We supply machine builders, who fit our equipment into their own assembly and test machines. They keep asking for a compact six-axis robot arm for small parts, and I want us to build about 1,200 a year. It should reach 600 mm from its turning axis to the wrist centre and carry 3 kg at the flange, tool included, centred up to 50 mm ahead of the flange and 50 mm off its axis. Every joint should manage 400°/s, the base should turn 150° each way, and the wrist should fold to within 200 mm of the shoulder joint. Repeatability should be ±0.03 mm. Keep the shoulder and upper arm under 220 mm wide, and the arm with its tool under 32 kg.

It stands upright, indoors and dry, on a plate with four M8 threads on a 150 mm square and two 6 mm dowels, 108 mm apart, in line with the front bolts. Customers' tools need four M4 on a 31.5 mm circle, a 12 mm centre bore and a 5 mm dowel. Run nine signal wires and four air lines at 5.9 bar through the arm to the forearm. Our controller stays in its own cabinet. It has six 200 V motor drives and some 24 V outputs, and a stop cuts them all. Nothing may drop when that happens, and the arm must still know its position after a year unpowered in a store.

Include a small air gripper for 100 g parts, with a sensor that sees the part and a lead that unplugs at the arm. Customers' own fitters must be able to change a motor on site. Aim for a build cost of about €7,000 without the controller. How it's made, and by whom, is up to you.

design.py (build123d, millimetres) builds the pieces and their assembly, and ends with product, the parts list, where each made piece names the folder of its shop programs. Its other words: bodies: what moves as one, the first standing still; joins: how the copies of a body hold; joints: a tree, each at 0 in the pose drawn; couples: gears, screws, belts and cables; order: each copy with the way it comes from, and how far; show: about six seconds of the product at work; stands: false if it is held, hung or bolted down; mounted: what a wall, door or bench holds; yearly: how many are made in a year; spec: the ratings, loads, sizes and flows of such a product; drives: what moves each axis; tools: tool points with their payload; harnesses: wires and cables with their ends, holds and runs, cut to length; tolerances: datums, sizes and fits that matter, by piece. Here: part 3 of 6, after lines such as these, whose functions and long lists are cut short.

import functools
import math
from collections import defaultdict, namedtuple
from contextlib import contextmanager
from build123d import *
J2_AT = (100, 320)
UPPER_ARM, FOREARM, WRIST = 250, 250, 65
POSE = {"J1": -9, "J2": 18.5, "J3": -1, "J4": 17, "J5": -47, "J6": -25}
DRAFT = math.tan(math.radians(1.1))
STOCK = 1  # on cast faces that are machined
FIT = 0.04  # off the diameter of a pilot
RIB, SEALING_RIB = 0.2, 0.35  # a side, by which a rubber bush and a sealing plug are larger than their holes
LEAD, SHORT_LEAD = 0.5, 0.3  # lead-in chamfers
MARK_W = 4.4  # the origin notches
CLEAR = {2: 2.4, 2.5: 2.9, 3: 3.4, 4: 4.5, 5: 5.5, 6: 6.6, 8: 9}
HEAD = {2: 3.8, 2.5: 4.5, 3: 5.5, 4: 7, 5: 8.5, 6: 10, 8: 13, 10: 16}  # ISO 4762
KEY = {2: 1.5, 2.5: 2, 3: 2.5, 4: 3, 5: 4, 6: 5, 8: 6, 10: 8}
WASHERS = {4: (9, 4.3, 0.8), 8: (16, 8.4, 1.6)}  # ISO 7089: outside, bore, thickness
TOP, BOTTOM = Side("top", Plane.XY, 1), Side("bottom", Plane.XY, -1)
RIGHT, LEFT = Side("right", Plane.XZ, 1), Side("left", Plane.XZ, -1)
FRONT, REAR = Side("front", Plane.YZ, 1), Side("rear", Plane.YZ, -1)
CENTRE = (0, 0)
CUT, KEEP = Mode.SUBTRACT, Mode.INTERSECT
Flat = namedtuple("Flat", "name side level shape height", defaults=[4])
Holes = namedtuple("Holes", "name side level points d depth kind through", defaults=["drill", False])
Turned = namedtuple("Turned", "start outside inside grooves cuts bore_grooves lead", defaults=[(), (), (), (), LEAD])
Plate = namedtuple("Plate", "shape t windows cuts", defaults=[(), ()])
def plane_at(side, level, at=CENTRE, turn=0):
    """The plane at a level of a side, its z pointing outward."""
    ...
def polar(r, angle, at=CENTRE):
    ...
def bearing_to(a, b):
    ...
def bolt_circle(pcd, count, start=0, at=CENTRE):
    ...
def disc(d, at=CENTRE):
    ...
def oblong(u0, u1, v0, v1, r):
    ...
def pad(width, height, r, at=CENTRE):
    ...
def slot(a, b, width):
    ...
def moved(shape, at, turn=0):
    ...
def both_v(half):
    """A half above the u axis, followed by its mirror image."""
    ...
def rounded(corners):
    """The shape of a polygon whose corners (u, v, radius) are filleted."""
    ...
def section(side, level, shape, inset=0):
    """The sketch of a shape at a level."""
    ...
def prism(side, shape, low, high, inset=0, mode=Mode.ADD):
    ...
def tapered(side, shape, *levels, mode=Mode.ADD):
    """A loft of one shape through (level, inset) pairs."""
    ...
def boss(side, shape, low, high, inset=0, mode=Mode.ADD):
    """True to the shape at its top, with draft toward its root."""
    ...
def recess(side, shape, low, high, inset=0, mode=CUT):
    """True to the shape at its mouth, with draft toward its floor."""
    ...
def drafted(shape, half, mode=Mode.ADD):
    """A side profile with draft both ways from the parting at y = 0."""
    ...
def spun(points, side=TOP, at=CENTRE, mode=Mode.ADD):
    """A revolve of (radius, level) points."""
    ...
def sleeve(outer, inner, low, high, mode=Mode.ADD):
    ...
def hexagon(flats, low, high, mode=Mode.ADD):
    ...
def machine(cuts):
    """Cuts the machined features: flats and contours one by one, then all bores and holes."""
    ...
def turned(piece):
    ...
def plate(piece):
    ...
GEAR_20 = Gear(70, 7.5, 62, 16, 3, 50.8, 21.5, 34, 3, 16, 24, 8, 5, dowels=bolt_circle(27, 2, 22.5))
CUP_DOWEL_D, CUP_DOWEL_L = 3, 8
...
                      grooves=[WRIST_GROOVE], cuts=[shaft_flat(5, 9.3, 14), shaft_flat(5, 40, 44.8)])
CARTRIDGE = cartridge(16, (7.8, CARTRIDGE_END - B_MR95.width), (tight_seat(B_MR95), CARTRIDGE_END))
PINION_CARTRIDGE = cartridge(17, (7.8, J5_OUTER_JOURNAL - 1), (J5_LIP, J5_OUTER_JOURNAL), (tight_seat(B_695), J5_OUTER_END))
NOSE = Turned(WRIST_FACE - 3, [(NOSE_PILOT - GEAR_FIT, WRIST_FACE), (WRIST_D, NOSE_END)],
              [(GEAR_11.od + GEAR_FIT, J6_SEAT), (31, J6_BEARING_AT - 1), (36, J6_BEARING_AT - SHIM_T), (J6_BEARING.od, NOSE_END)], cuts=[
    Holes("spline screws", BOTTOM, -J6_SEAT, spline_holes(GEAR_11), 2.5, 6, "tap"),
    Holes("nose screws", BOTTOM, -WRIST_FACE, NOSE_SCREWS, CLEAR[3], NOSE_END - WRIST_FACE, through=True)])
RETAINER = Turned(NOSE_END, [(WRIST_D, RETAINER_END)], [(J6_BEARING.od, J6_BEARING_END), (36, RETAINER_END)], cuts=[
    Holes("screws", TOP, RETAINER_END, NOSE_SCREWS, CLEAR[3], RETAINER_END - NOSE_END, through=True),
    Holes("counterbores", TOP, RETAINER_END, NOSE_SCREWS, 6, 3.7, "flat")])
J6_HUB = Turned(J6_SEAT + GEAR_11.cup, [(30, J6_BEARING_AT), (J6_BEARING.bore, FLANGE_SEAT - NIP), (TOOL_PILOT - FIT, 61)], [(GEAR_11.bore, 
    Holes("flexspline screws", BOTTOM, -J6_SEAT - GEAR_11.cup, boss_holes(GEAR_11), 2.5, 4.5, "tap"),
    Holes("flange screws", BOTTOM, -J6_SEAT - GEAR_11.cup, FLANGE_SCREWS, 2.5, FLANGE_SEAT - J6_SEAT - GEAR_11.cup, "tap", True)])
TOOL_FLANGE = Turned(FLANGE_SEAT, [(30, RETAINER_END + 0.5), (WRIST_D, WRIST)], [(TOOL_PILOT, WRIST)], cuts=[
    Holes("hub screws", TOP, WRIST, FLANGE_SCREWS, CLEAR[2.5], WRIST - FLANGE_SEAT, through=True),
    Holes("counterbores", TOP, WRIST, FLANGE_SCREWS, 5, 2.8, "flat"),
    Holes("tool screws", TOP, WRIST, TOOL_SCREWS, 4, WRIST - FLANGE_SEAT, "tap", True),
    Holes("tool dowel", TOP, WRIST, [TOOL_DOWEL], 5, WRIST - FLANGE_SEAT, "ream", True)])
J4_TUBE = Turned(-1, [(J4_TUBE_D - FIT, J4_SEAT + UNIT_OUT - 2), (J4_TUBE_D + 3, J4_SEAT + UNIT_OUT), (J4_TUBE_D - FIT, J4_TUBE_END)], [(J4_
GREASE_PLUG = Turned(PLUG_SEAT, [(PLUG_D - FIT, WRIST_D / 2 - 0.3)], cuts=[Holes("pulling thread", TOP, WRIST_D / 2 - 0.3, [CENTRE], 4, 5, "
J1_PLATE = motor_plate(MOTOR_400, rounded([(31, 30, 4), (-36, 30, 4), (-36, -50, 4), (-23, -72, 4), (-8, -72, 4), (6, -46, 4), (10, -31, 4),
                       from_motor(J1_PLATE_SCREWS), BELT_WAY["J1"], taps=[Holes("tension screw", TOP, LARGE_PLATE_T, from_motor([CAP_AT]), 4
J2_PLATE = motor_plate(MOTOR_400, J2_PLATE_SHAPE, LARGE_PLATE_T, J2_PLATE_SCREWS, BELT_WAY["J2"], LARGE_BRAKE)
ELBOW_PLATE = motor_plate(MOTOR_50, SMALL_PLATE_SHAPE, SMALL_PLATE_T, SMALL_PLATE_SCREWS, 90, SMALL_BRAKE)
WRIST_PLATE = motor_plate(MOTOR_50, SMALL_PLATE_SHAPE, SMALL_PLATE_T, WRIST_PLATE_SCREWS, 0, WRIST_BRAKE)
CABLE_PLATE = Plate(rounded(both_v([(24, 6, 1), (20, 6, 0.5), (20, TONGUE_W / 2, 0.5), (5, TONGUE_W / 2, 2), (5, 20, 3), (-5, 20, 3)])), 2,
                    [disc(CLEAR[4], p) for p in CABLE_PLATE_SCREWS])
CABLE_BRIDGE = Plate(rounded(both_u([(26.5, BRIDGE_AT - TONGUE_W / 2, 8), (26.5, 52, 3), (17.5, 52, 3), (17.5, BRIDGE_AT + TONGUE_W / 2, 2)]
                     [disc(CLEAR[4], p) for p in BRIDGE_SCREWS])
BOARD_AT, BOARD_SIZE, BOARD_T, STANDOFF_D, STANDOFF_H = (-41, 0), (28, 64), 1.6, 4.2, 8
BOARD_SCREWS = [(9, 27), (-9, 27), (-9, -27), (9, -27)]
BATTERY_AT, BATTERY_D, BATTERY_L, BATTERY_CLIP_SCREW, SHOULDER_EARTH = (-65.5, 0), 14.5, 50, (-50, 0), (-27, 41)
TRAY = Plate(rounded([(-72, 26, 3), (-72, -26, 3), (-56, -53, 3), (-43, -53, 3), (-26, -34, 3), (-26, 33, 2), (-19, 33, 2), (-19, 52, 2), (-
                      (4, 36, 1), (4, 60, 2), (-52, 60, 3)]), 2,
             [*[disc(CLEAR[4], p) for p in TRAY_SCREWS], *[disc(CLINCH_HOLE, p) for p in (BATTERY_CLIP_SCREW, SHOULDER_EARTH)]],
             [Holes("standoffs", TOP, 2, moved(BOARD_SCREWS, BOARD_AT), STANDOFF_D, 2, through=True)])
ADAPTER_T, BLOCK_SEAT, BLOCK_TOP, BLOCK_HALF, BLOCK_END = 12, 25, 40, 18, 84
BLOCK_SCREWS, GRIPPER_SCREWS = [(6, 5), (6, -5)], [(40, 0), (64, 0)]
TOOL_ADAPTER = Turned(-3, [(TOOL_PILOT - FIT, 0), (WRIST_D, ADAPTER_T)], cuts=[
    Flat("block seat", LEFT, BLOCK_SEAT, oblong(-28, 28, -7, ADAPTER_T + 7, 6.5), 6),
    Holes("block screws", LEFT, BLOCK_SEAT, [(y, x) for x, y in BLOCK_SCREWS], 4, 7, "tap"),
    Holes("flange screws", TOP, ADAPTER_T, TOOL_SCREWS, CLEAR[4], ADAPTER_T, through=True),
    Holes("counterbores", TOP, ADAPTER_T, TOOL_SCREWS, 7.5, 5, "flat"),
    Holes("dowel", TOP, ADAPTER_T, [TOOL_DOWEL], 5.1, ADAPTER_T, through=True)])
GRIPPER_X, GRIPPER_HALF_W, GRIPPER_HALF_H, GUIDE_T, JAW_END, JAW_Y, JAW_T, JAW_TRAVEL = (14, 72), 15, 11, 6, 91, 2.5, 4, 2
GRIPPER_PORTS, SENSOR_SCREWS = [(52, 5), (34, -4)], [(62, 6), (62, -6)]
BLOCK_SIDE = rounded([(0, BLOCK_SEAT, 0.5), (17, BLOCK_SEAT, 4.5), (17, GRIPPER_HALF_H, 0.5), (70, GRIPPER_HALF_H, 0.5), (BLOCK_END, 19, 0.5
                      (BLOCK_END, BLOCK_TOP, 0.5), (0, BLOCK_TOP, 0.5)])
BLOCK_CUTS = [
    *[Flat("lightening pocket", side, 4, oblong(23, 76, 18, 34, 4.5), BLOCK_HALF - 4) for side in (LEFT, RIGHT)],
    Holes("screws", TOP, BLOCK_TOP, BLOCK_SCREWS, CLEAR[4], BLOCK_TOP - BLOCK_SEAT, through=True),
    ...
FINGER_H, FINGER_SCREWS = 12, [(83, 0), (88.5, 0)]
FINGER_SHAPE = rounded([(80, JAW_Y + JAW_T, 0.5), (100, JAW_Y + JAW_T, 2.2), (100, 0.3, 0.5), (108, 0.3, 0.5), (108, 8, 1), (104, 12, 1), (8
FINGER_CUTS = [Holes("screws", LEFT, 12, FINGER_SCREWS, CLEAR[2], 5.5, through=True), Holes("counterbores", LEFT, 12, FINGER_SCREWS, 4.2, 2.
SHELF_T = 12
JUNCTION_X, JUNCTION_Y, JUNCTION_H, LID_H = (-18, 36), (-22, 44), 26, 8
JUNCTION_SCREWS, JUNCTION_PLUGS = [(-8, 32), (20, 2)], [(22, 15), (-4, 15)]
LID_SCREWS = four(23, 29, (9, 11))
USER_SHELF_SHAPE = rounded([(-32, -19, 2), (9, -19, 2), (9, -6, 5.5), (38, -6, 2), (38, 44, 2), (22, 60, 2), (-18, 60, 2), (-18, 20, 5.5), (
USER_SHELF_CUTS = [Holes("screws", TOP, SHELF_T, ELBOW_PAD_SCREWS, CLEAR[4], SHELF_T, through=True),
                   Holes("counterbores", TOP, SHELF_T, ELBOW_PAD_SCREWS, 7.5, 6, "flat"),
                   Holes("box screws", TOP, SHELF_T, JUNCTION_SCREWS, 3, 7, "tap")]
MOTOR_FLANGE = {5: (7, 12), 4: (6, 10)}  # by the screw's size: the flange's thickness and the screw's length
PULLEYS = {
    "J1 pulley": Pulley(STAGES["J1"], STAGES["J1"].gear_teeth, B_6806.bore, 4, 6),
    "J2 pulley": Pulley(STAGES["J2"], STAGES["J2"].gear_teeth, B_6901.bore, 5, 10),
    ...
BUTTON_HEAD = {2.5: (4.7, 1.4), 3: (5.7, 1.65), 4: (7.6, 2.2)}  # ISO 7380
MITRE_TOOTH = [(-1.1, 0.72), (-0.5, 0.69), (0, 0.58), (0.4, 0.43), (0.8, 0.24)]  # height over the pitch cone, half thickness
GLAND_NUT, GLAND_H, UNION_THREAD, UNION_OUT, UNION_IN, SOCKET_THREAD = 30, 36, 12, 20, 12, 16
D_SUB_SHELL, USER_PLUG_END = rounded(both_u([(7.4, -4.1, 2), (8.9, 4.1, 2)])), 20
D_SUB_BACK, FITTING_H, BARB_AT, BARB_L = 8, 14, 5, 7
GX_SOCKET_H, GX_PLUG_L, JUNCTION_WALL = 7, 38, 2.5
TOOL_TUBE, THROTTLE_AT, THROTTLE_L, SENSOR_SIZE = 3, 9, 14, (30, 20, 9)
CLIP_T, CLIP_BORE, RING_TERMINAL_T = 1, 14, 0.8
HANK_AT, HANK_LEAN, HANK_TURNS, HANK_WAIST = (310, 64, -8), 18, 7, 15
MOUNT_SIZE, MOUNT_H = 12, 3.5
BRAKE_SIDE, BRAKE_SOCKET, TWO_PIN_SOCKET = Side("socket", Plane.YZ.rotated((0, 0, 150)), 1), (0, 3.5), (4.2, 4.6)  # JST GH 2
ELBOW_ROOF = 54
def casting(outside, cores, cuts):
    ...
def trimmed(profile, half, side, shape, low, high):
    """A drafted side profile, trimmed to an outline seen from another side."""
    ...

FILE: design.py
@functools.cache
def elbow_outside():
    with BuildPart() as body:
        add(trimmed(ELBOW_SIDE, ELBOW_HALF + 1, FRONT, elbow_end(85, 64), -70, 70))
        for side in (LEFT, RIGHT):
            boss(side, disc(ELBOW_BOSS_D), 25, ELBOW_BOSS_FACE + STOCK)
        for p, q in zip(J3_STOPS, J3_SPARE_STOPS):
            boss(LEFT, slot(p, q, 14), 40, J3_STOP_SEAT)
        add(trimmed(oblong(-40, 15, 50, ELBOW_PAD_TOP + STOCK, 1), 20, TOP,
                    moved(rounded(both_v([(18.4, 0, 20), (18, 18, 4), (-18, 18, 4), (-18.4, 0, 20)])), ELBOW_PAD_AT), 45, 70))
    return body.part


@functools.cache
def elbow_cores():
    with BuildPart() as core:
        prism(RIGHT, rounded([(-85, -70, 3), (24, -70, 3), (J4_BULKHEAD, -62.5, 3), (J4_BULKHEAD, ELBOW_ROOF, 3), (-85, ELBOW_ROOF, 3)]), -60, 60)
        prism(FRONT, elbow_end(85, 64), -90, 70, ELBOW_WALL, mode=KEEP)
        spun([(0, J3_WEB), (36, J3_WEB), (43.5, J3_WEB + 5), (43.5, 70), (0, 70)], RIGHT, mode=CUT)  # wall round the J3 reducer
        for y, z, way in HEAD_SCREWS:
            prism(REAR, slot((y, z), polar(15, way, (y, z)), 9), ELBOW_REAR - 14, 90, mode=CUT)
        for p, q in zip(J3_STOPS, J3_SPARE_STOPS):
            prism(LEFT, slot(p, q, 17), 40, 70, mode=CUT)
        for y, z in BRIDGE_SCREWS:
            prism(REAR, slot((y, z), (y, z + 15), 9), BRIDGE_SEAT - 12, BRIDGE_SEAT, mode=CUT)
        prism(REAR, slot(ELBOW_EARTH, polar(15, 0, ELBOW_EARTH), 9), ELBOW_EARTH_SEAT - 11, ELBOW_EARTH_SEAT + STOCK, mode=CUT)
        for way in (1, -1):  # lugs for the J4 motor plate
            prism(REAR, pad(30, 14, 2, (way * 35.5, MOTOR_AT["J4"][1])), J4_PLATE_SEAT - 8, J4_PLATE_SEAT + STOCK, mode=CUT)
        spun([(0, 17), (UNIT_BODY / 2 - STOCK, 17), (UNIT_BODY / 2 - STOCK, J4_SEAT + STOCK), (UNIT_OD / 2 - STOCK / 2, J4_SEAT + STOCK),
              (UNIT_OD / 2 - STOCK / 2, 90), (0, 90)], FRONT)
        prism(LEFT, disc(SUPPORT_BEARING.od - 5 - 2 * STOCK), 40, 85)
        prism(RIGHT, disc(GEAR_20.bore - 2 * STOCK), 20, 45)
        prism(RIGHT, disc(J3_BEARING.od - 2 * STOCK), J3_BOSS_AT + 1 + STOCK, 85)
        prism(BOTTOM, pad(52, 54, 6, BOTTOM_COVER_AT), 60, 90)
    return [core.part]


def make_elbow():
    return casting(elbow_outside(), elbow_cores(), ELBOW_CUTS)


def root_relief(inset):
    """The forearm's corners are turned away toward its root."""
    spun([(0, 50), (ROOT_R - inset, 50), (ROOT_R - inset, 105), (69 - inset, 150), (69 - inset, 300), (0, 300)], FRONT, mode=KEEP)


@functools.cache
def forearm_outside():
    with BuildPart() as body:
        drafted(FOREARM_SIDE, FOREARM_HALF + STOCK)
        root_relief(0)
        for side in (LEFT, RIGHT):
            with BuildPart(mode=CUT):
                recess(side, FOREARM_WINDOW, CHEEK_FLOOR, FOREARM_HALF + 2, mode=Mode.ADD)
                for u, v, way in FOREARM_SCREWS[:-1]:
                    boss(side, slot((u, v), polar(8, way, (u, v)), 6), CHEEK_FLOOR - 1, FOREARM_HALF + 3, mode=CUT)
                if side is RIGHT:
                    boss(side, J5_PAD, CHEEK_FLOOR - 1, J5_WALL + STOCK, mode=CUT)
    return body.part


@functools.cache
def forearm_cores():
    with BuildPart() as core:
        prism(RIGHT, FOREARM_ROOM, -35, 35)
        root_relief(FOREARM_WALL)
        with BuildPart():  # side windows
            prism(RIGHT, FOREARM_WINDOW, -CHEEK_FLOOR, CHEEK_FLOOR, 0.2)
            prism(RIGHT, oblong(60, GAP_END - GAP_WALL, -60, 60, 1), -50, 50, mode=KEEP)
        for side, joint, way in ((RIGHT, "J5", -1), (LEFT, "J6", 1)):  # lugs for the motor plates
            x, z = MOTOR_AT[joint]
            prism(side, slot((x - 27.5, z), (x - 47, way * 60), 11), WRIST_PLATE_SEAT - 7, WRIST_PLATE_SEAT + STOCK, mode=CUT)
            prism(side, pad(20, 16, 2, (x + 32, z)), WRIST_PLATE_SEAT - 7, WRIST_PLATE_SEAT + STOCK, mode=CUT)
            for u, v, out in FOREARM_SCREWS[3:5]:
                prism(side, slot((u, v), polar(8, out, (u, v)), 7.4), 32, 50, mode=CUT)
        prism(RIGHT, slot(FOREARM_EARTH, polar(25, 270, FOREARM_EARTH), 9), WRIST_PLATE_SEAT - 7, WRIST_PLATE_SEAT + STOCK, mode=CUT)
        prism(LEFT, slot(FOREARM_TONGUE, polar(45, 90, FOREARM_TONGUE), TONGUE_W), FOREARM_TONGUE_FACE, 50, mode=CUT)
        for y, v in USER_PORTS[::3]:  # the outer barbs pass under the user plate's seat
            prism(USER_FACE, slot((y, v - 2), (y, -8), 5), -12, USER_T - 1)
        prism(FRONT, disc(PORT_D), ROOT_INSIDE + 5, GAP_END + 5)  # way for the key to the J4 screws
        with BuildPart():
            prism(USER_FACE, USER_OPENING, -12, 8)
            root_relief(FOREARM_WALL - 0.2)
        drafted(oblong(GAP_END + WRIST_GAP * DRAFT, 300, -62, 62, 2), WRIST_GAP)
        prism(FRONT, pad(2 * WRIST_GAP, 110, 0.5), GAP_END, GAP_END + 5)
        prism(TOP, slot((FOREARM, -WRIST_GAP - 4), (FOREARM, WRIST_GAP + 4), MARK_W), WRIST_D / 2 + 0.5, 45)  # the J5 origin mark
        for side in (TOP, BOTTOM):
            spun([(0, SCALLOP_FLOOR), (SCALLOP_R, SCALLOP_FLOOR), (SCALLOP_R + 4, SCALLOP_FLOOR + 2), (SCALLOP_R + 4, 54), (0, 54)], side, SCALLOP_AT)
    return [core.part]


def make_forearm():
    return casting(forearm_outside(), forearm_cores(), FOREARM_CUTS)


# ================================================================ moulded covers; each lies with its rim on z = 0
Cover = namedtuple("Cover", "form wall screws screw pocket seat coved", defaults=[()])  # coved: the screws whose pockets meet the wall in a radius


def creases(form, hollow=False):
    """The sharp edges of a form above the rim, proud or hollow. The proud ones of a room are the inside corners of its cover."""
    normals = defaultdict(list)
    for face in form.faces():
        for edge in face.edges():
            normals[edge].append(face.normal_at(edge @ 0.5))
    return [edge for edge, (a, b) in normals.items()
            if edge.bounding_box().max.Z > 0.5 and a.get_angle(b) > 15 and form.is_inside(edge @ 0.5 + (a - b).normalized() * 0.05) == hollow]


def crowned(shape, height, lean, edge, wall):
    """A low dome with leaning sides and a rounded edge; with a wall, the room inside it."""
    with BuildPart() as dome:
        slope, low = lean / height, -1 if wall else 0
        inset = wall * math.hypot(1, slope)
        tapered(TOP, shape, (low, inset + slope * low), (height - wall, inset + slope * (height - wall)))
        fillet(dome.faces().sort_by(Axis.Z)[-1].edges(), edge - wall)
    return dome.part


def shoulder_cover_form(wall):
    return crowned(LOBES, COVER_H, 7.5, 4, wall)


def arm_cover_form(wall):
    with BuildPart() as form:
        add(crowned(ARM_SIDE, COVER_H, 5, 4, wall))
        prism(FRONT, rounded([(0, -9, 3), (330, -9, 3), (266, 20, 3), (0, 20, 3)]), -60, 60, wall, mode=KEEP)  # facet over the elbow
    return form.part


def forearm_cover_form(wall):
    with BuildPart() as form:
        add(crowned(FOREARM_COVER_SHAPE, FOREARM_COVER_H, 1.2, 2.4, wall))
        foot, top = FOREARM_COVER_H - 2.5 - wall / 2, BULGE_H - wall
        loft([section(TOP, foot, BULGE_FOOT, wall), section(TOP, top, BULGE_TOP, wall / 2)], ruled=True)
        if not wall:
            fillet(creases(form.part, hollow=True), THIN_WALL / 2)  # the foot of the bulge
    return form.part


def top_cover_form(wall):
    def plan(height):
        return section(TOP, height, rounded([(u - TOP_COVER_LEAN * height if u else u, v, r + wall / 2) for u, v, r in TOP_COVER_PLAN]), 1.15 * wall + height * 2 * DRAFT)

    with BuildPart() as form:
        loft([plan(-1 if wall else 0), plan(TOP_COVER_H)], ruled=True)
        prism(RIGHT, TOP_COVER_SIDE, -80, 80, wall, mode=KEEP)
    return form.part


def head_cover_form(wall):
    with BuildPart() as form:
        tapered(TOP, elbow_end(ELBOW_UNDER, 59), (-1 if wall else 0, wall), (HEAD_H + 1, wall + 1))
        prism(FRONT, HEAD_SIDE, -70, 70, wall, mode=KEEP)
        prism(RIGHT, HEAD_PLAN, -90, 90, wall, mode=KEEP)
    return form.part


SHOULDER_COVER = Cover(shoulder_cover_form, COVER_WALL, SHOULDER_SCREWS, 4, 9.6, 3, SHOULDER_SCREWS)
ARM_COVER = Cover(arm_cover_form, COVER_WALL, ARM_SCREWS, 4, 9.6, 3, ARM_SCREWS)
FOREARM_COVER = Cover(forearm_cover_form, THIN_WALL, FOREARM_SCREWS, 3, 6.6, 1.8)
TOP_COVER = Cover(top_cover_form, COVER_WALL, TOP_COVER_SCREWS, 4, 9.6, 3, TOP_COVER_SCREWS)
HEAD_COVER = Cover(head_cover_form, COVER_WALL, HEAD_SCREWS, 4, 9.6, 3, HEAD_SCREWS[:2])

def cover_faces(cover):
    """The outside of a cover with its screw pockets, the room inside it, and the pins that form its holes."""
    pockets = [slot((u, v), polar(25, way, (u, v)), cover.pocket) for u, v, way in cover.screws]
    with BuildPart() as outside:
        add(cover.form(0))
        for pocket in pockets:
            tapered(TOP, pocket, (cover.seat, 0), (40, -1), mode=CUT)
    with BuildPart() as room:
        add(cover.form(cover.wall))
        if corners := creases(room.part):
            fillet(corners, cover.wall / 2)
        for pocket in pockets:
            tapered(TOP, pocket, (-2, -0.8 * cover.wall), (40, -0.8 * cover.wall - 1.1), mode=CUT)
        for u, v, _ in cover.coved:
            fillet([edge for edge in creases(room.part) if math.dist((u, v), tuple(edge @ 0.5)[:2]) < 1.5 * cover.pocket], 0.45 * cover.wall)
    r = CLEAR[cover.screw] / 2
    pins = [Solid.make_cone(r + 0.06, r, cover.seat, Plane((u, v, 0))) for u, v, _ in cover.screws]
    return outside.part, room.part, pins


def moulding(cover):
    outside, room, pins = cover_faces(cover)
    with BuildPart() as shell:
        add(outside)
        add(room, mode=CUT)
        add(pins, mode=CUT)
    return shell.part


def make_right_shoulder_cover():
    return moulding(SHOULDER_COVER)


def make_left_shoulder_cover():
    with BuildPart() as cover:
        add(moulding(SHOULDER_COVER))
        mirror(about=Plane.XZ, mode=Mode.REPLACE)
    return cover.part


def make_arm_cover():
    return moulding(ARM_COVER)


def make_forearm_cover():
    return moulding(FOREARM_COVER)


def make_shoulder_top_cover():
    return moulding(TOP_COVER)


def make_head_cover():
    return moulding(HEAD_COVER)


# ================================================================ milled pieces
def milled(side, shape, low, high, cuts):
    with BuildPart() as part:
        prism(side, shape, low, high)
        machine(cuts)
    return part.part


def make_wrist_body():
    return milled(RIGHT, WRIST_BAND, -WRIST_HALF, WRIST_HALF, WRIST_CUTS)


def make_tool_block():
    return milled(RIGHT, BLOCK_SIDE, -BLOCK_HALF, BLOCK_HALF, BLOCK_CUTS)


def make_finger():
    return milled(TOP, FINGER_SHAPE, -FINGER_H / 2, FINGER_H / 2, FINGER_CUTS)


def make_user_shelf():
    return milled(TOP, USER_SHELF_SHAPE, 0, SHELF_T, USER_SHELF_CUTS)


# ================================================================ turned pieces
def make_j1_ring():
    return turned(J1_RING)


def make_j1_hub():
    return turned(J1_HUB)


def make_j1_cable_tube():
    return turned(J1_TUBE)


def make_j1_seal_flange():
    return turned(J1_SEAL_FLANGE)


def make_j1_input_shaft():
    return turned(J1_SHAFT)


def make_j1_spacer():
    return turned(J1_SPACER)


def make_j2_spacer():
    return turned(J2_SPACER)


def make_j3_spacer():
    return turned(J3_SPACER)


def make_j5_spacer():
    return turned(J5_SPACER)


def make_wrist_spacer():
    return turned(WRIST_SPACER)


def make_j2_spline_housing():
    return turned(J2_HOUSING)


def make_j3_spline_housing():
    return turned(J3_HOUSING)


def make_j5_spline_housing():
    return turned(J5_HOUSING)


def make_wrist_trunnion():
    return turned(WRIST_TRUNNION)


def make_arm_plate():
    return turned(ARM_PLATE)


def make_j2_seal_flange():
    return turned(J2_SEAL_FLANGE)


def make_j3_seal_flange():
    return turned(J3_SEAL_FLANGE)


def make_j5_end_cap():
    return turned(J5_END_CAP)


def make_input_shaft():
    return turned(INPUT_SHAFT)


def make_j5_input_shaft():
    return turned(J5_SHAFT)


def make_j6_input_shaft():
    return turned(J6_SHAFT)


def make_j6_pinion_shaft():
    return turned(PINION_SHAFT)


def make_bearing_cartridge():
    return turned(CARTRIDGE)


def make_pinion_cartridge():
    return turned(PINION_CARTRIDGE)


def make_wrist_nose():
    return turned(NOSE)


def make_bearing_retainer():
    return turned(RETAINER)


def make_j6_hub():
    return turned(J6_HUB)


def make_tool_flange():
    return turned(TOOL_FLANGE)


def make_j4_cable_tube():
    return turned(J4_TUBE)


def make_grease_plug():
    return turned(GREASE_PLUG)


def make_tool_adapter():
    return turned(TOOL_ADAPTER)


# ================================================================ sheet pieces
def make_connector_plate():
    return plate(CONNECTOR_PLATE)


def make_connector_sub_plate():
    return plate(SUB_PLATE)


def make_blanking_plate():
    return plate(BLANK_PLATE)


def make_base_bottom_cover():
    return plate(BASE_COVER)


def make_elbow_bottom_cover():
    return plate(BOTTOM_COVER)


def make_user_plate():
    return plate(USER_PLATE)


def make_j1_motor_plate():
    return plate(J1_PLATE)


def make_j2_motor_plate():
    return plate(J2_PLATE)


def make_elbow_motor_plate():
    return plate(ELBOW_PLATE)


def make_wrist_motor_plate():
    return plate(WRIST_PLATE)


def make_cable_plate():
    return plate(CABLE_PLATE)


def make_cable_bridge():
    return plate(CABLE_BRIDGE)


def make_battery_tray():
    return plate(TRAY)


def make_base_cable_bracket():
    (x0, x1), (near, far) = BRACKET_X, BRACKET_Y
    with BuildPart() as bracket:
        with BuildSketch(Plane.YZ.offset(x0)) as angle:
            Polygon((near, 0), (far, 0), (far, -BRACKET_DROP), (far + BRACKET_T, -BRACKET_DROP), (far + BRACKET_T, -BRACKET_T), (near, -BRACKET_T), align=None)
            fillet(angle.vertices().sort_by_distance((far + BRACKET_T, -BRACKET_T))[0], BRACKET_BEND)
            fillet(angle.vertices().sort_by_distance((far, 0))[0], BRACKET_BEND + BRACKET_T)
        extrude(amount=x1 - x0)
        with Locations((x1, far, -BRACKET_DROP)):
            Box(BRACKET_TONGUE, BRACKET_T, TONGUE_W, align=Align.MIN)
        machine([Holes("screws", TOP, 0, BRACKET_SCREWS, CLEAR[4], BRACKET_T, through=True), Holes("earth nut", TOP, 0, [BASE_EARTH], CLINCH_HOLE, BRACKET_T, through=True)])
    return bracket.part


def make_battery_board():
    with BuildPart() as board:
        with BuildSketch():
            Rectangle(*BOARD_SIZE)
            with Locations(*BOARD_SCREWS):
                Circle(1.6, mode=CUT)
        extrude(amount=BOARD_T)
    return board.part


# ================================================================ bought drive parts
def make_circular_spline(gear):
    spigot = [(cup_room(gear), 0)] if gear.spigot else []
    return turned(Turned(-gear.spigot, [*spigot, (gear.od, gear.width)], [(gear.teeth_d + 0.1, gear.width)],
                         cuts=[Holes("screws", TOP, gear.width, spline_holes(gear), CLEAR[gear.screw], gear.width, through=True)]))


def make_flexspline(gear):
    teeth, wall, bore = (round(gear.teeth_d * share, 2) for share in (0.4965, 0.487, 0.476))
    low, boss_r = -gear.cup, gear.boss / 2
    with BuildPart() as cup:
        spun([(gear.bore / 2, low), (boss_r, low), (boss_r, low + 0.8), (wall, low + 0.8), (wall, -1), (teeth, 0), (teeth, gear.width - 0.4),
              (bore, gear.width - 0.4), (bore, low + 1.4), (boss_r, low + 1.4), (boss_r, low + gear.boss_t), (gear.bore / 2, low + gear.boss_t)])
        machine([Holes("screws", BOTTOM, gear.cup, boss_holes(gear), gear.boss_screw + 0.3, gear.boss_t, through=True)])
        for p in gear.dowels:  # the bore centres the cup; the dowels only pass its torque, by the flanks of radial slots
            ends = [polar(way * DOWEL_FLOAT, bearing_to(CENTRE, p), p) for way in (1, -1)]
            prism(TOP, slot(*ends, CUP_DOWEL_D + DOWEL_POSITION), low, low + gear.boss_t, mode=CUT)
    return cup.part


def set_screw_holes(bore, od, z, screw):
    """Two radial threads: one over the shaft's flat, one a quarter turn on."""
    return [Holes("set screw", side, od / 2, [(0, z)], screw, (od - bore) / 2 + 1, "tap", True) for side in (FRONT, LEFT)]


def generator_holes(generator):
    return set_screw_holes(generator.shaft, generator.hub, generator.set_at, generator.set_screw)


def make_wave_generator(generator):
    with BuildPart() as cam:
        sleeve(0.95 * generator.gear.teeth_d, generator.hub, 0.2, generator.gear.width - 0.8)
        sleeve(generator.hub, generator.shaft, generator.low, generator.high)
        sleeve(1.13 * generator.shaft + 0.6, generator.shaft, generator.high, generator.nose)
        machine(generator_holes(generator))
    return cam.part


def make_j4_reducer_housing():
    return turned(Turned(-UNIT_DEPTH, [(UNIT_BODY, 0), (UNIT_OD, UNIT_FLANGE), (UNIT_BODY, UNIT_TOP)],
                         [(UNIT_SHAFT + 0.2, -12), (42.2, -4), (UNIT_SHAFT + 0.2, 9.8), (UNIT_OUTPUT_D + 0.2, UNIT_TOP)],
                         cuts=[Holes("screws", TOP, UNIT_FLANGE, UNIT_SCREWS, CLEAR[3], UNIT_FLANGE, through=True)]))


UNIT_OUTPUT_HOLES = [Holes("screws", TOP, UNIT_OUT, UNIT_OUTPUT_SCREWS, 3, 6.5, "tap")]


def make_j4_reducer_output():
    return turned(Turned(10, [(UNIT_OUTPUT_D, UNIT_OUT)], [(UNIT_SHAFT + 0.2, UNIT_OUT)], cuts=UNIT_OUTPUT_HOLES))


def make_j4_reducer_input():
    steps = [(UNIT_INPUT_D, -UNIT_DEPTH - 0.5), (UNIT_SHAFT, -11.8), (42, -4.2), (UNIT_SHAFT, UNIT_TOP)]
    return turned(Turned(-UNIT_INPUT_END, steps, [(UNIT_BORE, UNIT_TOP)], cuts=[shaft_flat(UNIT_INPUT_D, 1 - UNIT_INPUT_END, 7 - UNIT_INPUT_END)]))


def make_motor_stator(motor):
    flange, cap = MOTOR_FLANGE[motor.screw][0], motor.cap - motor.length
    body, socket_z = pad(motor.square, motor.square, motor.corner), SOCKET_FROM_END - motor.length
    with BuildPart() as case:
        prism(TOP, body, -motor.length, cap)
        prism(TOP, body, cap, cap + 1, 1)
        prism(TOP, body, cap + 1, 0)
        prism(TOP, disc(motor.pilot), 0, motor.pilot_t)
        for p in bolt_circle(motor.pcd, 4, 45):
            prism(TOP, moved(oblong(-HEAD[motor.screw] / 2 - 0.3, 20, -HEAD[motor.screw] / 2 - 0.3, 20, HEAD[motor.screw] / 2), p, bearing_to(CENTRE, p) - 45),
                  -motor.length, -flange, mode=CUT)
        prism(TOP, disc(motor.shaft + 0.1), cap - 6, motor.pilot_t, mode=CUT)
        prism(TOP, disc(motor.square / 2 + 1), cap + 5.8, -9.8, mode=CUT)
        if motor.sockets:
            prism(FRONT, pad(7.3, 7.3, 0.5, (SOCKET_PITCH / 2, socket_z)), motor.square / 2 - 6, motor.square, mode=CUT)  # Micro-Fit 2x2
            prism(FRONT, pad(10.4, 4.6, 0.5, (-SOCKET_PITCH / 2, socket_z)), motor.square / 2 - 3, motor.square, mode=CUT)  # JST GH 7
        machine([Holes("screws", TOP, 0, motor_holes(motor), CLEAR[motor.screw], flange, through=True)])
    return case.part


def cut_flat(d, low, high, mode=CUT):
    prism(FRONT, oblong(-d / 3, d / 3, low, high, 0.5), d / 2 - SHAFT_FLAT, d / 2 + 0.5, mode=mode)


def make_motor_rotor(motor):
    with BuildPart() as rotor:
        prism(TOP, disc(motor.shaft), motor.cap - motor.length - 5, motor.shaft_length)
        chamfer(rotor.edges().sort_by(Axis.Z)[-1], LEAD)
        prism(TOP, disc(motor.square / 2), motor.cap - motor.length + 6, -10)
        cut_flat(motor.shaft, 4, motor.shaft_length + 1)
    return rotor.part


def make_brake_magnet(brake):
    steps = [(brake.shaft + 1, 7), (brake.pcd - 9, 11), (brake.shaft + 6.2, brake.length)]
    return turned(Turned(0, [(brake.od, brake.length)], steps, [(brake.od - 2, 10.5, 11)], [
        Flat("socket", BRAKE_SIDE, brake.od / 2 - 3, pad(*TWO_PIN_SOCKET, 0.5, BRAKE_SOCKET)),
        Holes("screws", TOP, brake.length, brake_holes(brake), CLEAR[brake.screw], brake.length, through=True),
        Holes("screw heads", TOP, brake.length, brake_holes(brake), HEAD[brake.screw] + 1.4, brake.length - brake.seat, "flat")]))


def make_brake_disc(brake):
    with BuildPart() as hub:
        sleeve(brake.pcd - 10, brake.shaft, 7.1, 10.9)
        sleeve(brake.shaft + 6, brake.shaft, 10.9, brake.length)
        cut_flat(brake.shaft, 7.1, brake.length, Mode.ADD)
    return hub.part


def pulley_holes(pulley):
    tooth = pulley.stage.tooth
    return set_screw_holes(pulley.bore, 2 * (pitch_radius(tooth, pulley.teeth) - tooth.land), pulley.stage.pulley_width / 2, pulley.set_screw)


def make_pulley(pulley):
    tooth, width = pulley.stage.tooth, pulley.stage.pulley_width
    r, flange = pitch_radius(tooth, pulley.teeth), (width - pulley.stage.width - 1) / 2
    groove = [(-tooth.root - 0.1, 0), (-tooth.tip - 0.1, tooth.depth + 0.1), (tooth.tip + 0.1, tooth.depth + 0.1), (tooth.root + 0.1, 0)]
    with BuildPart() as wheel:
        with BuildSketch():
            Polygon(*[polar(r - tooth.land - deep, math.degrees((k * tooth.pitch + s) / r)) for k in range(pulley.teeth) for s, deep in groove], align=None)
            Circle(pulley.bore / 2, mode=CUT)
        extrude(amount=width)
        if pulley.flanged:
            for low in (0, width - flange):
                sleeve(2 * r + 1.2 * tooth.pitch, pulley.bore, low, low + flange)
        machine(pulley_holes(pulley))
    return wheel.part


def belt_runs(stage):
    """Centre, radius and first angle of the belt's two wraps, with the length of each and of the free span."""
    r1, r2 = pitch_radius(stage.tooth, stage.gear_teeth), pitch_radius(stage.tooth, stage.motor_teeth)
    leaves = math.acos((r1 - r2) / centres(stage))
    return [(CENTRE, r1, leaves, r1 * (2 * math.pi - 2 * leaves)), ((centres(stage), 0), r2, -leaves, r2 * 2 * leaves)], centres(stage) * math.sin(leaves)


def first_tooth(stage, turn):
    (_, r, angle, _), _ = belt_runs(stage)[0]
    return r * (math.radians(turn) - angle)


def motor_turn(stage, turn):
    """How the motor's pulley stands to mesh with the belt when the reducer's stands at turn."""
    ((*_, wrap), (_, r, angle, _)), span = belt_runs(stage)
    return math.degrees(angle + (first_tooth(stage, turn) - wrap - span) % stage.tooth.pitch / r)


def make_belt(stage, turn=0):
    (wraps, span), tooth = belt_runs(stage), stage.tooth

    def inside(s, deep):
        s %= stage.belt_teeth * tooth.pitch
        for at, r, angle, wrap in wraps:
            if s < wrap + span or at != CENTRE:
                way = math.degrees(angle + min(s, wrap) / r)
                return polar(max(s - wrap, 0), way + 90, polar(r - tooth.land - deep, way, at))
            s -= wrap + span

    flanks = [(-tooth.root, 0), (-tooth.tip, tooth.depth), (tooth.tip, tooth.depth), (tooth.root, 0)]
    with BuildPart() as belt:
        prism(TOP, [(*at, r + tooth.back) for at, r, _, _ in wraps], 0, stage.width)
        with BuildSketch():
            Polygon(*[inside(first_tooth(stage, turn) + k * tooth.pitch + s, deep) for k in range(stage.belt_teeth) for s, deep in flanks], align=None)
        extrude(amount=stage.width, mode=CUT)
    return belt.part


MITRE_HOLES = set_screw_holes(B_MR95.bore, MITRE_HUB, MITRE_SET, 3)


def make_mitre_gear():
    """The pitch cone's apex is the origin."""
    cone = MITRE_MODULE * MITRE_TEETH / math.sqrt(2)
    toe = 1 - MITRE_FACE / cone

    def on_cone(height, scale_by=1):
        return (cone + height) * scale_by / math.sqrt(2), (cone - height) * scale_by / math.sqrt(2)

    flanks = MITRE_TOOTH + [(height, -half) for height, half in reversed(MITRE_TOOTH)]
    ends = [Wire.make_polygon([(on_cone(h, k)[0], half * k, on_cone(h, k)[1]) for h, half in flanks]) for k in (toe + 0.002, 0.998)]
    tooth, bore, hub = Solid.make_loft(ends, True), B_MR95.bore / 2, MITRE_HUB / 2
    with BuildPart() as gear:
        spun([(bore, MITRE_FRONT), (on_cone(-1, toe)[0] - 0.04, MITRE_FRONT), on_cone(-1, toe), on_cone(-1), on_cone(-1.8), (hub, on_cone(-1.8)[1]),
              (hub, MITRE_BACK - 0.4), (bore + 0.6, MITRE_BACK - 0.4), (bore + 0.6, MITRE_BACK), (bore, MITRE_BACK)])
        with PolarLocations(0, MITRE_TEETH):
            add(tooth)
        machine(MITRE_HOLES)
    return gear.part


def raceway(bearing, play, mode):
    with Locations((0, 0, bearing.width / 2)):
        Torus((bearing.od + bearing.bore) / 4, 0.14 * (bearing.od - bearing.bore) + play, mode=mode)


def make_inner_ring(bearing):
    with BuildPart() as ring:
        sleeve(inner_ring_od(bearing), bearing.bore, 0, bearing.width)
        chamfer(ring.edges().filter_by(GeomType.CIRCLE).group_by(SortBy.RADIUS)[0], min(0.4, bearing.width / 20))
        raceway(bearing, 0.01, CUT)
    return ring.part


def make_outer_ring(bearing):
    """With its rolling elements and shields."""
    with BuildPart() as ring:
        sleeve(bearing.od, bearing.od + bearing.bore - inner_ring_od(bearing), 0, bearing.width)
        chamfer(ring.edges().filter_by(GeomType.CIRCLE).group_by(SortBy.RADIUS)[-1], min(0.4, bearing.width / 20))
        sleeve(bearing.od - 1, inner_ring_od(bearing) + 0.1, 0.3, bearing.width - 0.3)
        raceway(bearing, 0, Mode.ADD)
    return ring.part


def make_shaft_seal(seal):
    r, rim, w = seal.bore / 2, seal.od / 2, seal.width
    with BuildPart() as ring:
        spun([(r + 0.6, 0), (rim, 0), (rim, w), (rim - 1.2, w), (rim - 1.2, 1.2), (r + 1.8, 1.2), (r + 1.8, w - 0.5), (r + 0.5, w - 0.5), (r, w - 1.1), (r, w - 1.5)])
    return ring.part


def make_o_ring(inside):
    with BuildPart() as ring:
        Torus((inside + O_RING) / 2, O_RING / 2)
    return ring.part


def make_washer(od, bore, t):
    with BuildPart() as washer:
        sleeve(od, bore, 0, t)
    return washer.part


def make_circlip():  # DIN 471, 30 x 1.5
    with BuildPart() as clip:
        with BuildSketch():
            with Locations((0, 0.7)):
                Circle(17.1)
            with Locations((4, -16.3), (-4, -16.3)):
                Circle(2.3)
                Circle(1, mode=CUT)
            Circle(J1_CIRCLIP[0] / 2, mode=CUT)
            with Locations((0, -17)):
                Rectangle(4.2, 8, mode=CUT)
        extrude(amount=1.5)
    return clip.part


def make_small_circlip(ring):  # DIN 471
    inner, across = ring.groove / 2, (ring.gap + ring.lug_width) / 2
    down = math.sqrt((inner + ring.lug - ring.hole) ** 2 - across ** 2)
    with BuildPart() as clip:
        with BuildSketch():
            with Locations((0, 0.2 * ring.width)):
                Circle(inner + 0.8 * ring.width)
            with Locations((-across, -0.6 * inner), (across, -0.6 * inner)):
                Rectangle(ring.lug_width, inner + ring.lug, align=(Align.CENTER, Align.MAX))
            Circle(inner + ring.lug, mode=KEEP)
            Circle(inner, mode=CUT)
            Rectangle(ring.gap, inner + 2 * ring.lug, align=(Align.CENTER, Align.MAX), mode=CUT)
            with Locations((-across, -down), (across, -down)):
                Circle(ring.hole / 2, mode=CUT)
        extrude(amount=ring.t)
    return clip.part


def make_bore_ring(ring):
    with BuildPart() as clip:
        with BuildSketch():
            Circle(ring.groove / 2)
            Circle(ring.groove / 2 - ring.width, mode=CUT)
            Rectangle(ring.gap, ring.groove, align=(Align.CENTER, Align.MAX), mode=CUT)
        extrude(amount=ring.t)
    return clip.part


# ================================================================ fasteners
def shank(d, length, top=0):
    return [(0, -length), (0.4 * d, -length), (d / 2, 0.1 * d - length), (d / 2, top)]


def make_cap_screw(d, length):  # ISO 4762
    with BuildPart() as screw:
        spun([*shank(d, length), (HEAD[d] / 2, 0), (HEAD[d] / 2, 0.9 * d), (HEAD[d] / 2 - 0.1 * d, d), (0, d)])
        hexagon(KEY[d], 0.45 * d, d, CUT)
    return screw.part


def make_button_screw(d, length):  # ISO 7380
    head, height = BUTTON_HEAD[d]
    with BuildPart() as screw:
        with BuildSketch(Plane.XZ):
            with BuildLine():
                Polyline((0.45 * d, height), (0, height), *shank(d, length), (head / 2, 0), (head / 2, 0.3))
                RadiusArc((0.45 * d, height), (head / 2, 0.3), head / 2)
            make_face()
        revolve(axis=Axis.Z)
        hexagon(KEY[d] - 0.5, 0.35 * height, height, CUT)
    return screw.part


def make_countersunk_screw(d, length):  # ISO 10642
    with BuildPart() as screw:
        spun([*shank(d, length, -0.62 * d), (1.12 * d, 0), (0, 0)])
        hexagon(KEY[d] - 0.5, -0.44 * d, 0, CUT)
    return screw.part


def make_set_screw(d, length):  # ISO 4026
    with BuildPart() as screw:
        spun([*shank(d, length), (0, 0)])
        hexagon(d / 2, -d / 2, 0, CUT)
    return screw.part


def make_dowel(d, length):  # ISO 2338
    return turned(Turned(0, [(d, length)]))


# ================================================================ fittings and electric parts
def make_hole_plug(d, head):
    with BuildPart() as plug:
        r = d / 2
        ribs = [(r - LEAD, -3.5), (r + SEALING_RIB, -2.5), (r, -2.3), (r, -1.9), (r + SEALING_RIB, -1.1), (r, -0.9)]
        spun([(0, 0), (r - 1.5, 0), (r - 1.5, -3.5), *ribs, (r, 0), (head / 2, 0), (head / 2 - 0.6, 1), (0, 1)])
    return plug.part


def make_bumper():
    with BuildPart() as bumper:
        prism(TOP, disc(BUMPER_HEAD - 0.4), 0, 2.5)
        fillet(bumper.edges().sort_by(Axis.Z)[-1], 1.2)
        prism(TOP, disc(BUMPER_D + 2 * RIB), -3.5, 0)
    return bumper.part

HEAT_SHEET_T = BOX_HALF - BOX_WALL - MOTOR_AT["J1"][1] - MOTOR_400.square / 2


def make_heat_sheet():
    return plate(Plate(pad(36, 50, 1), HEAT_SHEET_T))


def make_buffer():
    with BuildPart() as buffer:
        prism(TOP, disc(BUFFER_D), 0, BUFFER_H)
        fillet(buffer.edges().sort_by(Axis.Z)[-1], 5)
        prism(TOP, disc(4), -BUFFER_STUD, 0)
    return buffer.part


def make_panel_nut(thread, flats, t):
    with BuildPart() as nut:
        hexagon(flats, 0, t)
        prism(TOP, disc(thread), 0, t, mode=CUT)
    return nut.part


def make_cable_gland():
    with BuildPart() as gland:
        prism(TOP, disc(GLAND_THREAD), -10, GLAND_H)
        hexagon(GLAND_NUT, 0, 7)
        hexagon(GLAND_NUT, 15, GLAND_H - 7)
        prism(TOP, disc(GLAND_NUT - 0.4), GLAND_H - 7, GLAND_H)
        fillet(gland.faces().sort_by(Axis.Z)[-1].edges(), 6)
        prism(TOP, disc(MC_CABLE_D), -10, GLAND_H, mode=CUT)
    return gland.part


def make_air_union():
    with BuildPart() as union:
        prism(TOP, disc(UNION_THREAD), -UNION_IN, UNION_OUT - 8)
        hexagon(14, 0, 4)
        prism(TOP, disc(10), UNION_OUT - 8, UNION_OUT)
        prism(TOP, disc(4), -UNION_IN, UNION_OUT, mode=CUT)
    return union.part


def make_round_socket():  # GX16
    return turned(Turned(-8, [(SOCKET_THREAD, 0), (19, 2), (SOCKET_THREAD, GX_SOCKET_H)], cuts=[Holes("mouth", TOP, GX_SOCKET_H, [CENTRE], 12.5, 5, "flat")]))


def make_round_plug(length):  # GX16, with its knurled coupling nut
    with BuildPart() as plug:
        spun([(SOCKET_THREAD / 2, 0), (9.2, 0), (9.2, 9), (7.5, 10), (7.5, length * 0.7), (5.5, length * 0.8), (5.5, length), (0, length), (0, 5), (SOCKET_THREAD / 2, 5)])
        with Locations((0, 0, 4.5)), PolarLocations(9.4, 18):
            Cylinder(0.6, 6, mode=CUT)
    return plug.part


def make_d_sub():
    with BuildPart() as socket:
        prism(TOP, pad(30.8, 12.5, 1), 0, 1)
        prism(TOP, D_SUB_SHELL, 1, 7)
        prism(TOP, pad(*D_SUB_CUT, 2), -D_SUB_BACK, 0, 0.2)
        machine([Holes("screws", TOP, 1, bolt_circle(D_SUB_PITCH, 2), 3.1, 1, through=True),
                 Holes("contacts", TOP, 7, [(1.385 * k, 1.42 - 2.84 * (k % 2)) for k in range(-4, 5)], 1.1, 4, "flat")])
    return socket.part


def make_air_fitting(tube=4):
    with BuildPart() as fitting:
        spun([(1.2, -2.9), (2.5, -2.9), (2.5, 0), (4, 0), (4, FITTING_H - 2), (3, FITTING_H - 2), (3, FITTING_H - 1), (3.9, FITTING_H - 1), (3.9, FITTING_H),
              (tube / 2, FITTING_H), (tube / 2, 3), (1.2, 3)])
    return fitting.part


def make_small_air_fitting():
    return make_air_fitting(TOOL_TUBE)


def make_barb_elbow():
    with BuildPart() as elbow:
        prism(TOP, disc(5), -2.9, 0)
        hexagon(6.5, 0, 2)
        prism(TOP, disc(6), 2, BARB_AT + 2.5)
        prism(FRONT, disc(3, (0, BARB_AT)), 0, BARB_L)
        prism(TOP, disc(1.8), -3, BARB_AT + 1, mode=CUT)
        prism(FRONT, disc(1.6, (0, BARB_AT)), 0, BARB_L, mode=CUT)
    return elbow.part


def make_speed_controller():
    with BuildPart() as valve:
        prism(TOP, disc(3), -2.5, 22)
        hexagon(5.5, 0, 4)
        prism(TOP, disc(7.5), 4, 14)
        prism(TOP, disc(5.5), 18, 24)
        prism(FRONT, disc(7, (0, THROTTLE_AT)), 0, THROTTLE_L)
        prism(TOP, disc(1.2), -3, THROTTLE_AT, mode=CUT)
        prism(FRONT, disc(TOOL_TUBE, (0, THROTTLE_AT)), -1, THROTTLE_L, mode=CUT)
    return valve.part


def make_lamp():
    with BuildPart() as lamp:
        prism(TOP, disc(12), 3, 11)
        fillet(lamp.edges().sort_by(Axis.Z)[-1], 4)
        prism(TOP, disc(14), 0, 3)
        prism(TOP, disc(8), -6, 0)
        prism(TOP, pad(*TWO_PIN_SOCKET, 0.5), -6, -3, mode=CUT)
    return lamp.part


def make_tie_mount():
    with BuildPart() as mount:
        prism(TOP, pad(MOUNT_SIZE, MOUNT_SIZE, 1), 0, 1)
        prism(TOP, pad(8, 5, 0.5), 1, MOUNT_H)
        prism(TOP, pad(4, 7, 0.5), 1, 2.5, mode=CUT)
    return mount.part


def make_shim(bore, od):
    return make_washer(od - 0.2, bore + 0.2, SHIM_T)


def make_clinch_nut():
    with BuildPart() as nut:
        sleeve(7.9, 4, 0, 2)
        sleeve(CLINCH_HOLE, 4, -0.9, 0)
    return nut.part


def make_lead_bush():
    return turned(Turned(-11, [(LEAD_HOLE + 2 * RIB, 0), (8.5, 1)], [(4, 1)]))


def make_user_plug():
    with BuildPart() as plug:
        prism(TOP, pad(19, 12, 2), 2, USER_PLUG_END)
        prism(TOP, D_SUB_SHELL, 2, 7, mode=CUT)
    return plug.part


def make_hank_tie():
    with BuildPart() as tie:
        sleeve(HANK_WAIST + 2, HANK_WAIST, 0, 2.5)
        prism(TOP, pad(3.5, 4.5, 0.5, (HANK_WAIST / 2 + 2, 0)), -1, 3.5)
    return tie.part


def make_cable_bush():  # a rounded lip in the shoulder's floor, over the J1 tube
    with BuildPart() as bush:
        sleeve(HUB_PILOT + 5, J1_TUBE_BORE, 0, 3)
        fillet(bush.faces().sort_by(Axis.Z)[-1].edges(), 2.5)
        sleeve(HUB_PILOT + FIT, J1_TUBE_BORE, -8, 0)
        chamfer(bush.faces().sort_by(Axis.Z)[0].edges(), LEAD)
    return bush.part


def make_tube_mouth(d, bore):  # a rounded lip over the end of a cable tube
    with BuildPart() as mouth:
        sleeve(d + 5, bore - 0.4, -5, 3)
        fillet(mouth.faces().sort_by(Axis.Z)[-1].edges(), 1.7)
        prism(TOP, disc(d - 2 * FIT), -5, 0, mode=CUT)
    return mouth.part


def make_battery():
    return turned(Turned(-BATTERY_L / 2, [(BATTERY_D, BATTERY_L / 2)]))


def make_battery_clip():
    r, reach = BATTERY_D / 2 + CLIP_T, BATTERY_CLIP_SCREW[0] - BATTERY_AT[0]
    with BuildPart() as clip:
        with BuildSketch(Plane.XZ):
            Rectangle(reach + 4.5, 2 * CLIP_T, align=Align.MIN)
            with Locations((0, r)):
                Circle(r)
                Circle(CLIP_BORE / 2, mode=CUT)
                Polygon((0, 0), (22, 10), (-22, 10), align=None, mode=CUT)  # open on top, so that the battery snaps out
        extrude(amount=5, both=True)
        machine([Holes("screw", TOP, 2 * CLIP_T, [(reach, 0)], CLEAR[4], 2 * CLIP_T, through=True)])
    return clip.part


GRIPPER_HOLES = [Holes("mounting", TOP, GRIPPER_HALF_H, GRIPPER_SCREWS, 3, 5.5, "tap"), Holes("ports", LEFT, GRIPPER_HALF_W, GRIPPER_PORTS, 3, 3.5, "tap"),
                 Holes("sensor", BOTTOM, GRIPPER_HALF_H, SENSOR_SCREWS, 3, 5, "tap")]
GUIDE_END, RACK_END = GRIPPER_X[1] + GUIDE_T, 9


def make_gripper_body():
    with BuildPart() as body:
        prism(FRONT, pad(2 * GRIPPER_HALF_W, 2 * GRIPPER_HALF_H, 1.5), *GRIPPER_X)
        prism(FRONT, pad(2 * GRIPPER_HALF_W, 16, 0.5), GRIPPER_X[1], GUIDE_END)
        for height, low, high in ((12.1, GUIDE_END - 5.05, GUIDE_END - 1.95), (8.1, GUIDE_END - 2, GUIDE_END)):  # T-slot for the jaws
            prism(FRONT, pad(2 * (RACK_END + JAW_TRAVEL), height, 0.5), low, high, mode=CUT)
        machine(GRIPPER_HOLES)
    return body.part


JAW_HOLES = [Holes("finger screws", LEFT, JAW_Y + JAW_T, FINGER_SCREWS, 2, JAW_T, "tap", True)]


def make_gripper_jaw():
    with BuildPart() as jaw:
        prism(FRONT, oblong(0.3, RACK_END, -6, 6, 0.5), GUIDE_END - 5, GUIDE_END - 2)
        prism(FRONT, oblong(JAW_Y, JAW_Y + JAW_T, -4, 4, 0.5), GUIDE_END - 2, JAW_END)
        machine(JAW_HOLES)
    return jaw.part


SENSOR_AT = (SENSOR_SCREWS[0][0], 0)


def make_part_sensor():
    length, width, height = SENSOR_SIZE
    return milled(BOTTOM, pad(length, width, 1.5, SENSOR_AT), GRIPPER_HALF_H, GRIPPER_HALF_H + height, [
        Holes("screws", BOTTOM, GRIPPER_HALF_H + height, SENSOR_SCREWS, CLEAR[3], height, through=True),
        Holes("counterbores", BOTTOM, GRIPPER_HALF_H + height, SENSOR_SCREWS, 6, 3, "flat"),
        Holes("lenses", FRONT, SENSOR_AT[0] + length / 2, [(y, -GRIPPER_HALF_H - height / 2) for y in (-4, 4)], 5, 0.6, "flat")])


JUNCTION_SHAPE = oblong(*JUNCTION_X, *JUNCTION_Y, 3)
LID_HOLES = [Holes("lid screws", TOP, JUNCTION_H, LID_SCREWS, 3, 7, "tap")]


def make_junction_box():
    with BuildPart() as case:
        prism(TOP, JUNCTION_SHAPE, 0, JUNCTION_H)
        prism(TOP, JUNCTION_SHAPE, JUNCTION_WALL, JUNCTION_H, JUNCTION_WALL, mode=CUT)
        for p in LID_SCREWS:
            prism(TOP, disc(7, p), 0, JUNCTION_H)
        machine([*LID_HOLES, Holes("screws", TOP, JUNCTION_WALL, JUNCTION_SCREWS, CLEAR[3], JUNCTION_WALL, through=True),
                 Holes("sockets", FRONT, JUNCTION_X[1], JUNCTION_PLUGS, SOCKET_THREAD + 0.2, JUNCTION_WALL, through=True)])
    return case.part


def make_junction_lid():
    with BuildPart() as lid:
        tapered(TOP, JUNCTION_SHAPE, (0, 0.5), (0.5, 0), (LID_H - 1, 0), (LID_H, 1))
        prism(TOP, JUNCTION_SHAPE, 0, LID_H - JUNCTION_WALL, 8, mode=CUT)
        machine([Holes("screws", TOP, LID_H, LID_SCREWS, CLEAR[3], LID_H, through=True), Holes("counterbores", TOP, LID_H, LID_SCREWS, 5.8, 4, "flat")])
    return lid.part


# ================================================================ where each copy goes, and in what order
class Frame(namedtuple("Frame", "body place")):
    """A place on one of the bodies that move as one."""

    def on(self, side, level=0, at=CENTRE, turn=0):
        return Frame(self.body, self.place * plane_at(side, level, at, turn).location)

    def up(self, z, at=CENTRE, turn=0):
        return self.on(TOP, z, at, turn)

    def of(self, body, shift=Location()):
        return Frame(body, self.place * shift)

    def point(self, *p):
        return [round(v, 3) for v in (self.place * Pos(*p)).position]

    def way(self, *v):
        return [round(c, 5) for c in (self.place * Pos(*v)).position - self.place.position]


BASE = Frame("base", Rot(0, 0, -90))
SHOULDER = BASE.of("shoulder", Rot(0, 0, POSE["J1"]))
ARM = SHOULDER.of("upper arm", Pos(J2_AT[0], 0, J2_AT[1]) * Rot(0, -POSE["J2"], 0))
ELBOW = ARM.of("elbow", Pos(0, 0, UPPER_ARM) * Rot(0, -POSE["J3"], 0))
FORE = ELBOW.of("forearm", Rot(POSE["J4"], 0, 0))
HAND = FORE.of("wrist", Pos(FOREARM, 0, 0) * Rot(0, -POSE["J5"], 0))
FLANGE = HAND.of("flange", Rot(POSE["J6"], 0, 0))
TOOL = FLANGE.of("flange", Pos(WRIST, 0, 0))
PINION_TURN = POSE["J5"] + 180 / MITRE_TEETH  # a gap of the pinion faces a tooth of the gear
J6_BELT_TURN = BELT_WAY["J6"] - PINION_TURN

PLACES, BODIES, JOINS, STEPS = defaultdict(list), defaultdict(list), [], [[]]
Train = namedtuple("Train", "stator rotor pulley axis")
MOTORS, INPUTS, BELTS, REDUCERS, EARTHS = {}, {}, {}, {}, {}
OUT, IN = (0, 0, 250), (0, 0, -250)


def copy(piece, frame):
    PLACES[piece].append(frame.place)
    BODIES[frame.body].append(name := f"{piece}-{len(PLACES[piece])}")
    return name


def step(copies, frame, *moves):
    """Moves lead from the place outward, in the frame's own directions."""
    if len(moves) > 1:
        STEPS[-1].append({"put": copies, "path": [frame.way(*move) for move in moves]})
    else:
        move = Vector(moves[0] if moves else OUT)
        STEPS[-1].append({"put": copies, "from": frame.way(*move.normalized()), "travel": round(move.length)})


def put(piece, frame, *moves, in_place=None, **joins):
    name = copy(piece, frame)
    if in_place:
        STEPS[-1].append({"put": [name], "in_place": in_place})
    else:
        step([name], frame, *moves)
    JOINS.extend([name, other, how] for how, other in joins.items())
    return name


@contextmanager
def group(name, frame, *moves):
    """What is put inside is built aside, and then goes in as one."""
    STEPS.append([])
    yield
    steps = STEPS.pop()
    STEPS[-1].append({"group": name, "steps": steps})
    step(["@" + name], frame, *moves)


# An earth screw goes in dry, and clamps a toothed ring terminal of the harness under its head.
def screws(frame, side, level, points, size, kind="Cap", washers=False):
    if washers:
        d = int(size.split("x")[0])
        step([copy(f"Washer M{d}", frame.on(side, level, p)) for p in points], frame.on(side))
        level += WASHERS[d][-1]
    names = [copy(f"{kind} screw M{size}", frame.on(side, level, p)) for p in points]
    step(names, frame.on(side))
    return names


def earth_screw(name, seat, size="4x6"):
    """The terminal's wire leaves along the seat's x."""
    EARTHS[name], = screws(seat, TOP, RING_TERMINAL_T, [CENTRE], size, "Earth")


def set_screws(frame, shaft, z, d, length, sunk=6):
    for side, seat in ((FRONT, shaft / 2 - SHAFT_FLAT), (LEFT, shaft / 2)):
        put(f"Set screw M{d}x{length}", frame.on(side, seat + length, (0, z)), (0, 0, length + sunk))


def bearing(kind, frame, move, outer, inner, seat=None):
    """Puts a bearing whose rings belong to two bodies; gives the inner ring."""
    rings = [copy(f"{kind} outer ring", frame.of(outer)), copy(f"{kind} inner ring", frame.of(inner))]
    step(rings, frame, move)
    if seat:
        JOINS.append([rings[0], seat, "press"])
    return rings[1]


def pressed(shaft, *rings):  # an inner ring that is clamped or shut in at both faces may be a push fit, so that its joint comes apart without a puller
    JOINS.extend([ring, shaft, "press"] for ring in rings)


def fixed_bearing(kind, sizes, frame, shaft, seat):
    """A bearing pressed against the lip of its seat, and the retaining ring behind it; gives the inner ring."""
    ring = bearing(kind, frame, IN, frame.body, shaft.body, seat)
    put(f"Retaining ring {sizes.od}", frame.up(-BORE_RINGS[sizes.od].t), in_place="opened")
    return ring


def circlip(sizes, frame):
    put(f"Circlip {sizes.bore}", frame.up(sizes.width), in_place="opened")


def pulley(piece, frame, move=OUT):
    name, wheel = put(piece, frame, move), PULLEYS[piece]
    sunk = max(6, round(pitch_radius(wheel.stage.tooth, wheel.teeth) + 4 - wheel.bore / 2 - wheel.set_length))
    set_screws(frame, wheel.bore, wheel.stage.pulley_width / 2, wheel.set_screw, wheel.set_length, sunk)
    return name


def input_pulley(joint, frame, move=OUT):
    INPUTS[joint] = (pulley(f"{joint} pulley", frame, move), frame)


def wave_generator(piece, generator, frame, move=OUT):
    name = put(piece, frame, move)
    set_screws(frame, generator.shaft, generator.set_at, generator.set_screw, generator.set_length)
    return name


def motor_unit(joint, link, side, level, plate_piece, watts, socket_turn, pulley_piece, pulley_level, move, brake=None, gear_turn=0):
    """A motor on its plate, with its brake and pulley, built aside."""
    motor, face = {400: MOTOR_400, 150: MOTOR_150, 50: MOTOR_50}[watts], link.on(side, level, MOTOR_AT[joint])
    shaft = link.on(side, level, MOTOR_AT[joint], BELT_WAY[joint]).up(0, turn=motor_turn(STAGES[joint], gear_turn)).of(f"{joint} rotor")
    case, (flange, length), t = face.up(0, turn=socket_turn), MOTOR_FLANGE[motor.screw], (J2_PLATE if watts == 400 else WRIST_PLATE).t
    with group(f"{joint} motor unit", face, move):
        put(plate_piece, face)
        halves = [copy(f"Motor {watts} W stator", case), copy(f"Motor {watts} W rotor", shaft)]
        step(halves, face, IN)
        screws(case, BOTTOM, flange, motor_holes(motor), f"{motor.screw}x{length}")
        if brake:
            step([copy(f"{brake.name} brake magnet", face.up(t, turn={"J2": 120, "J4": 240}.get(joint, 0))), copy(f"{brake.name} brake disc", shaft.up(t))], face)
            screws(face, TOP, t + brake.seat, brake_holes(brake), f"{brake.screw}x12")
        MOTORS[joint] = Train(*halves, pulley(pulley_piece, shaft.up(pulley_level - level)), shaft)


def belt(joint, link, side, pulley_level):
    stage = STAGES[joint]
    BELTS[joint] = put(f"{joint} belt", link.on(side, pulley_level + (stage.pulley_width - stage.width) / 2, GEAR_AT[joint], BELT_WAY[joint]), in_place="threaded")


def flexspline(size, gear, frame, seat, spacer_piece, spacer_turned, length, plugged=True):
    """A cup with its spacer and screws; the frame's levels are the spacer's."""
    cup = put(f"Flexspline {size}", frame.up(seat))
    if plugged:  # to keep the grease in
        with group(f"spacer of {cup}", frame):
            put(f"Spacer plug {spacer_turned.inside[0][0]}", frame.on(BOTTOM, -spacer_turned.start), press=put(spacer_piece, frame))
    else:
        put(spacer_piece, frame)
    screws(frame, TOP, spacer_turned.outside[1][1], boss_holes(gear), f"{gear.boss_screw}x{length}")
    return cup


def cup_dowels(gear, frame, seat, link):
    """They key a flexspline's boss to its link, and end just under the spacer."""
    for p in gear.dowels:
        put("Dowel 3x8", frame.up(seat - gear.cup + gear.boss_t - 0.2 - CUP_DOWEL_L, p), press=link)


def cover(piece, kind, link, side, level, turn=0):
    put(piece, link.on(side, level, turn=turn))
    screws(link, side, level + kind.seat, [p[:2] for p in kind.screws], "4x10" if kind.screw == 4 else "3x6")


def through_panel(piece, nut, frame, t):
    name = put(piece, frame)
    put(nut, frame.on(BOTTOM, t), (0, 0, 14))
    return name


def d_sub(frame, length):
    name = put("User socket", frame)
    screws(frame, TOP, 1, bolt_circle(D_SUB_PITCH, 2), f"3x{length}")
    return name
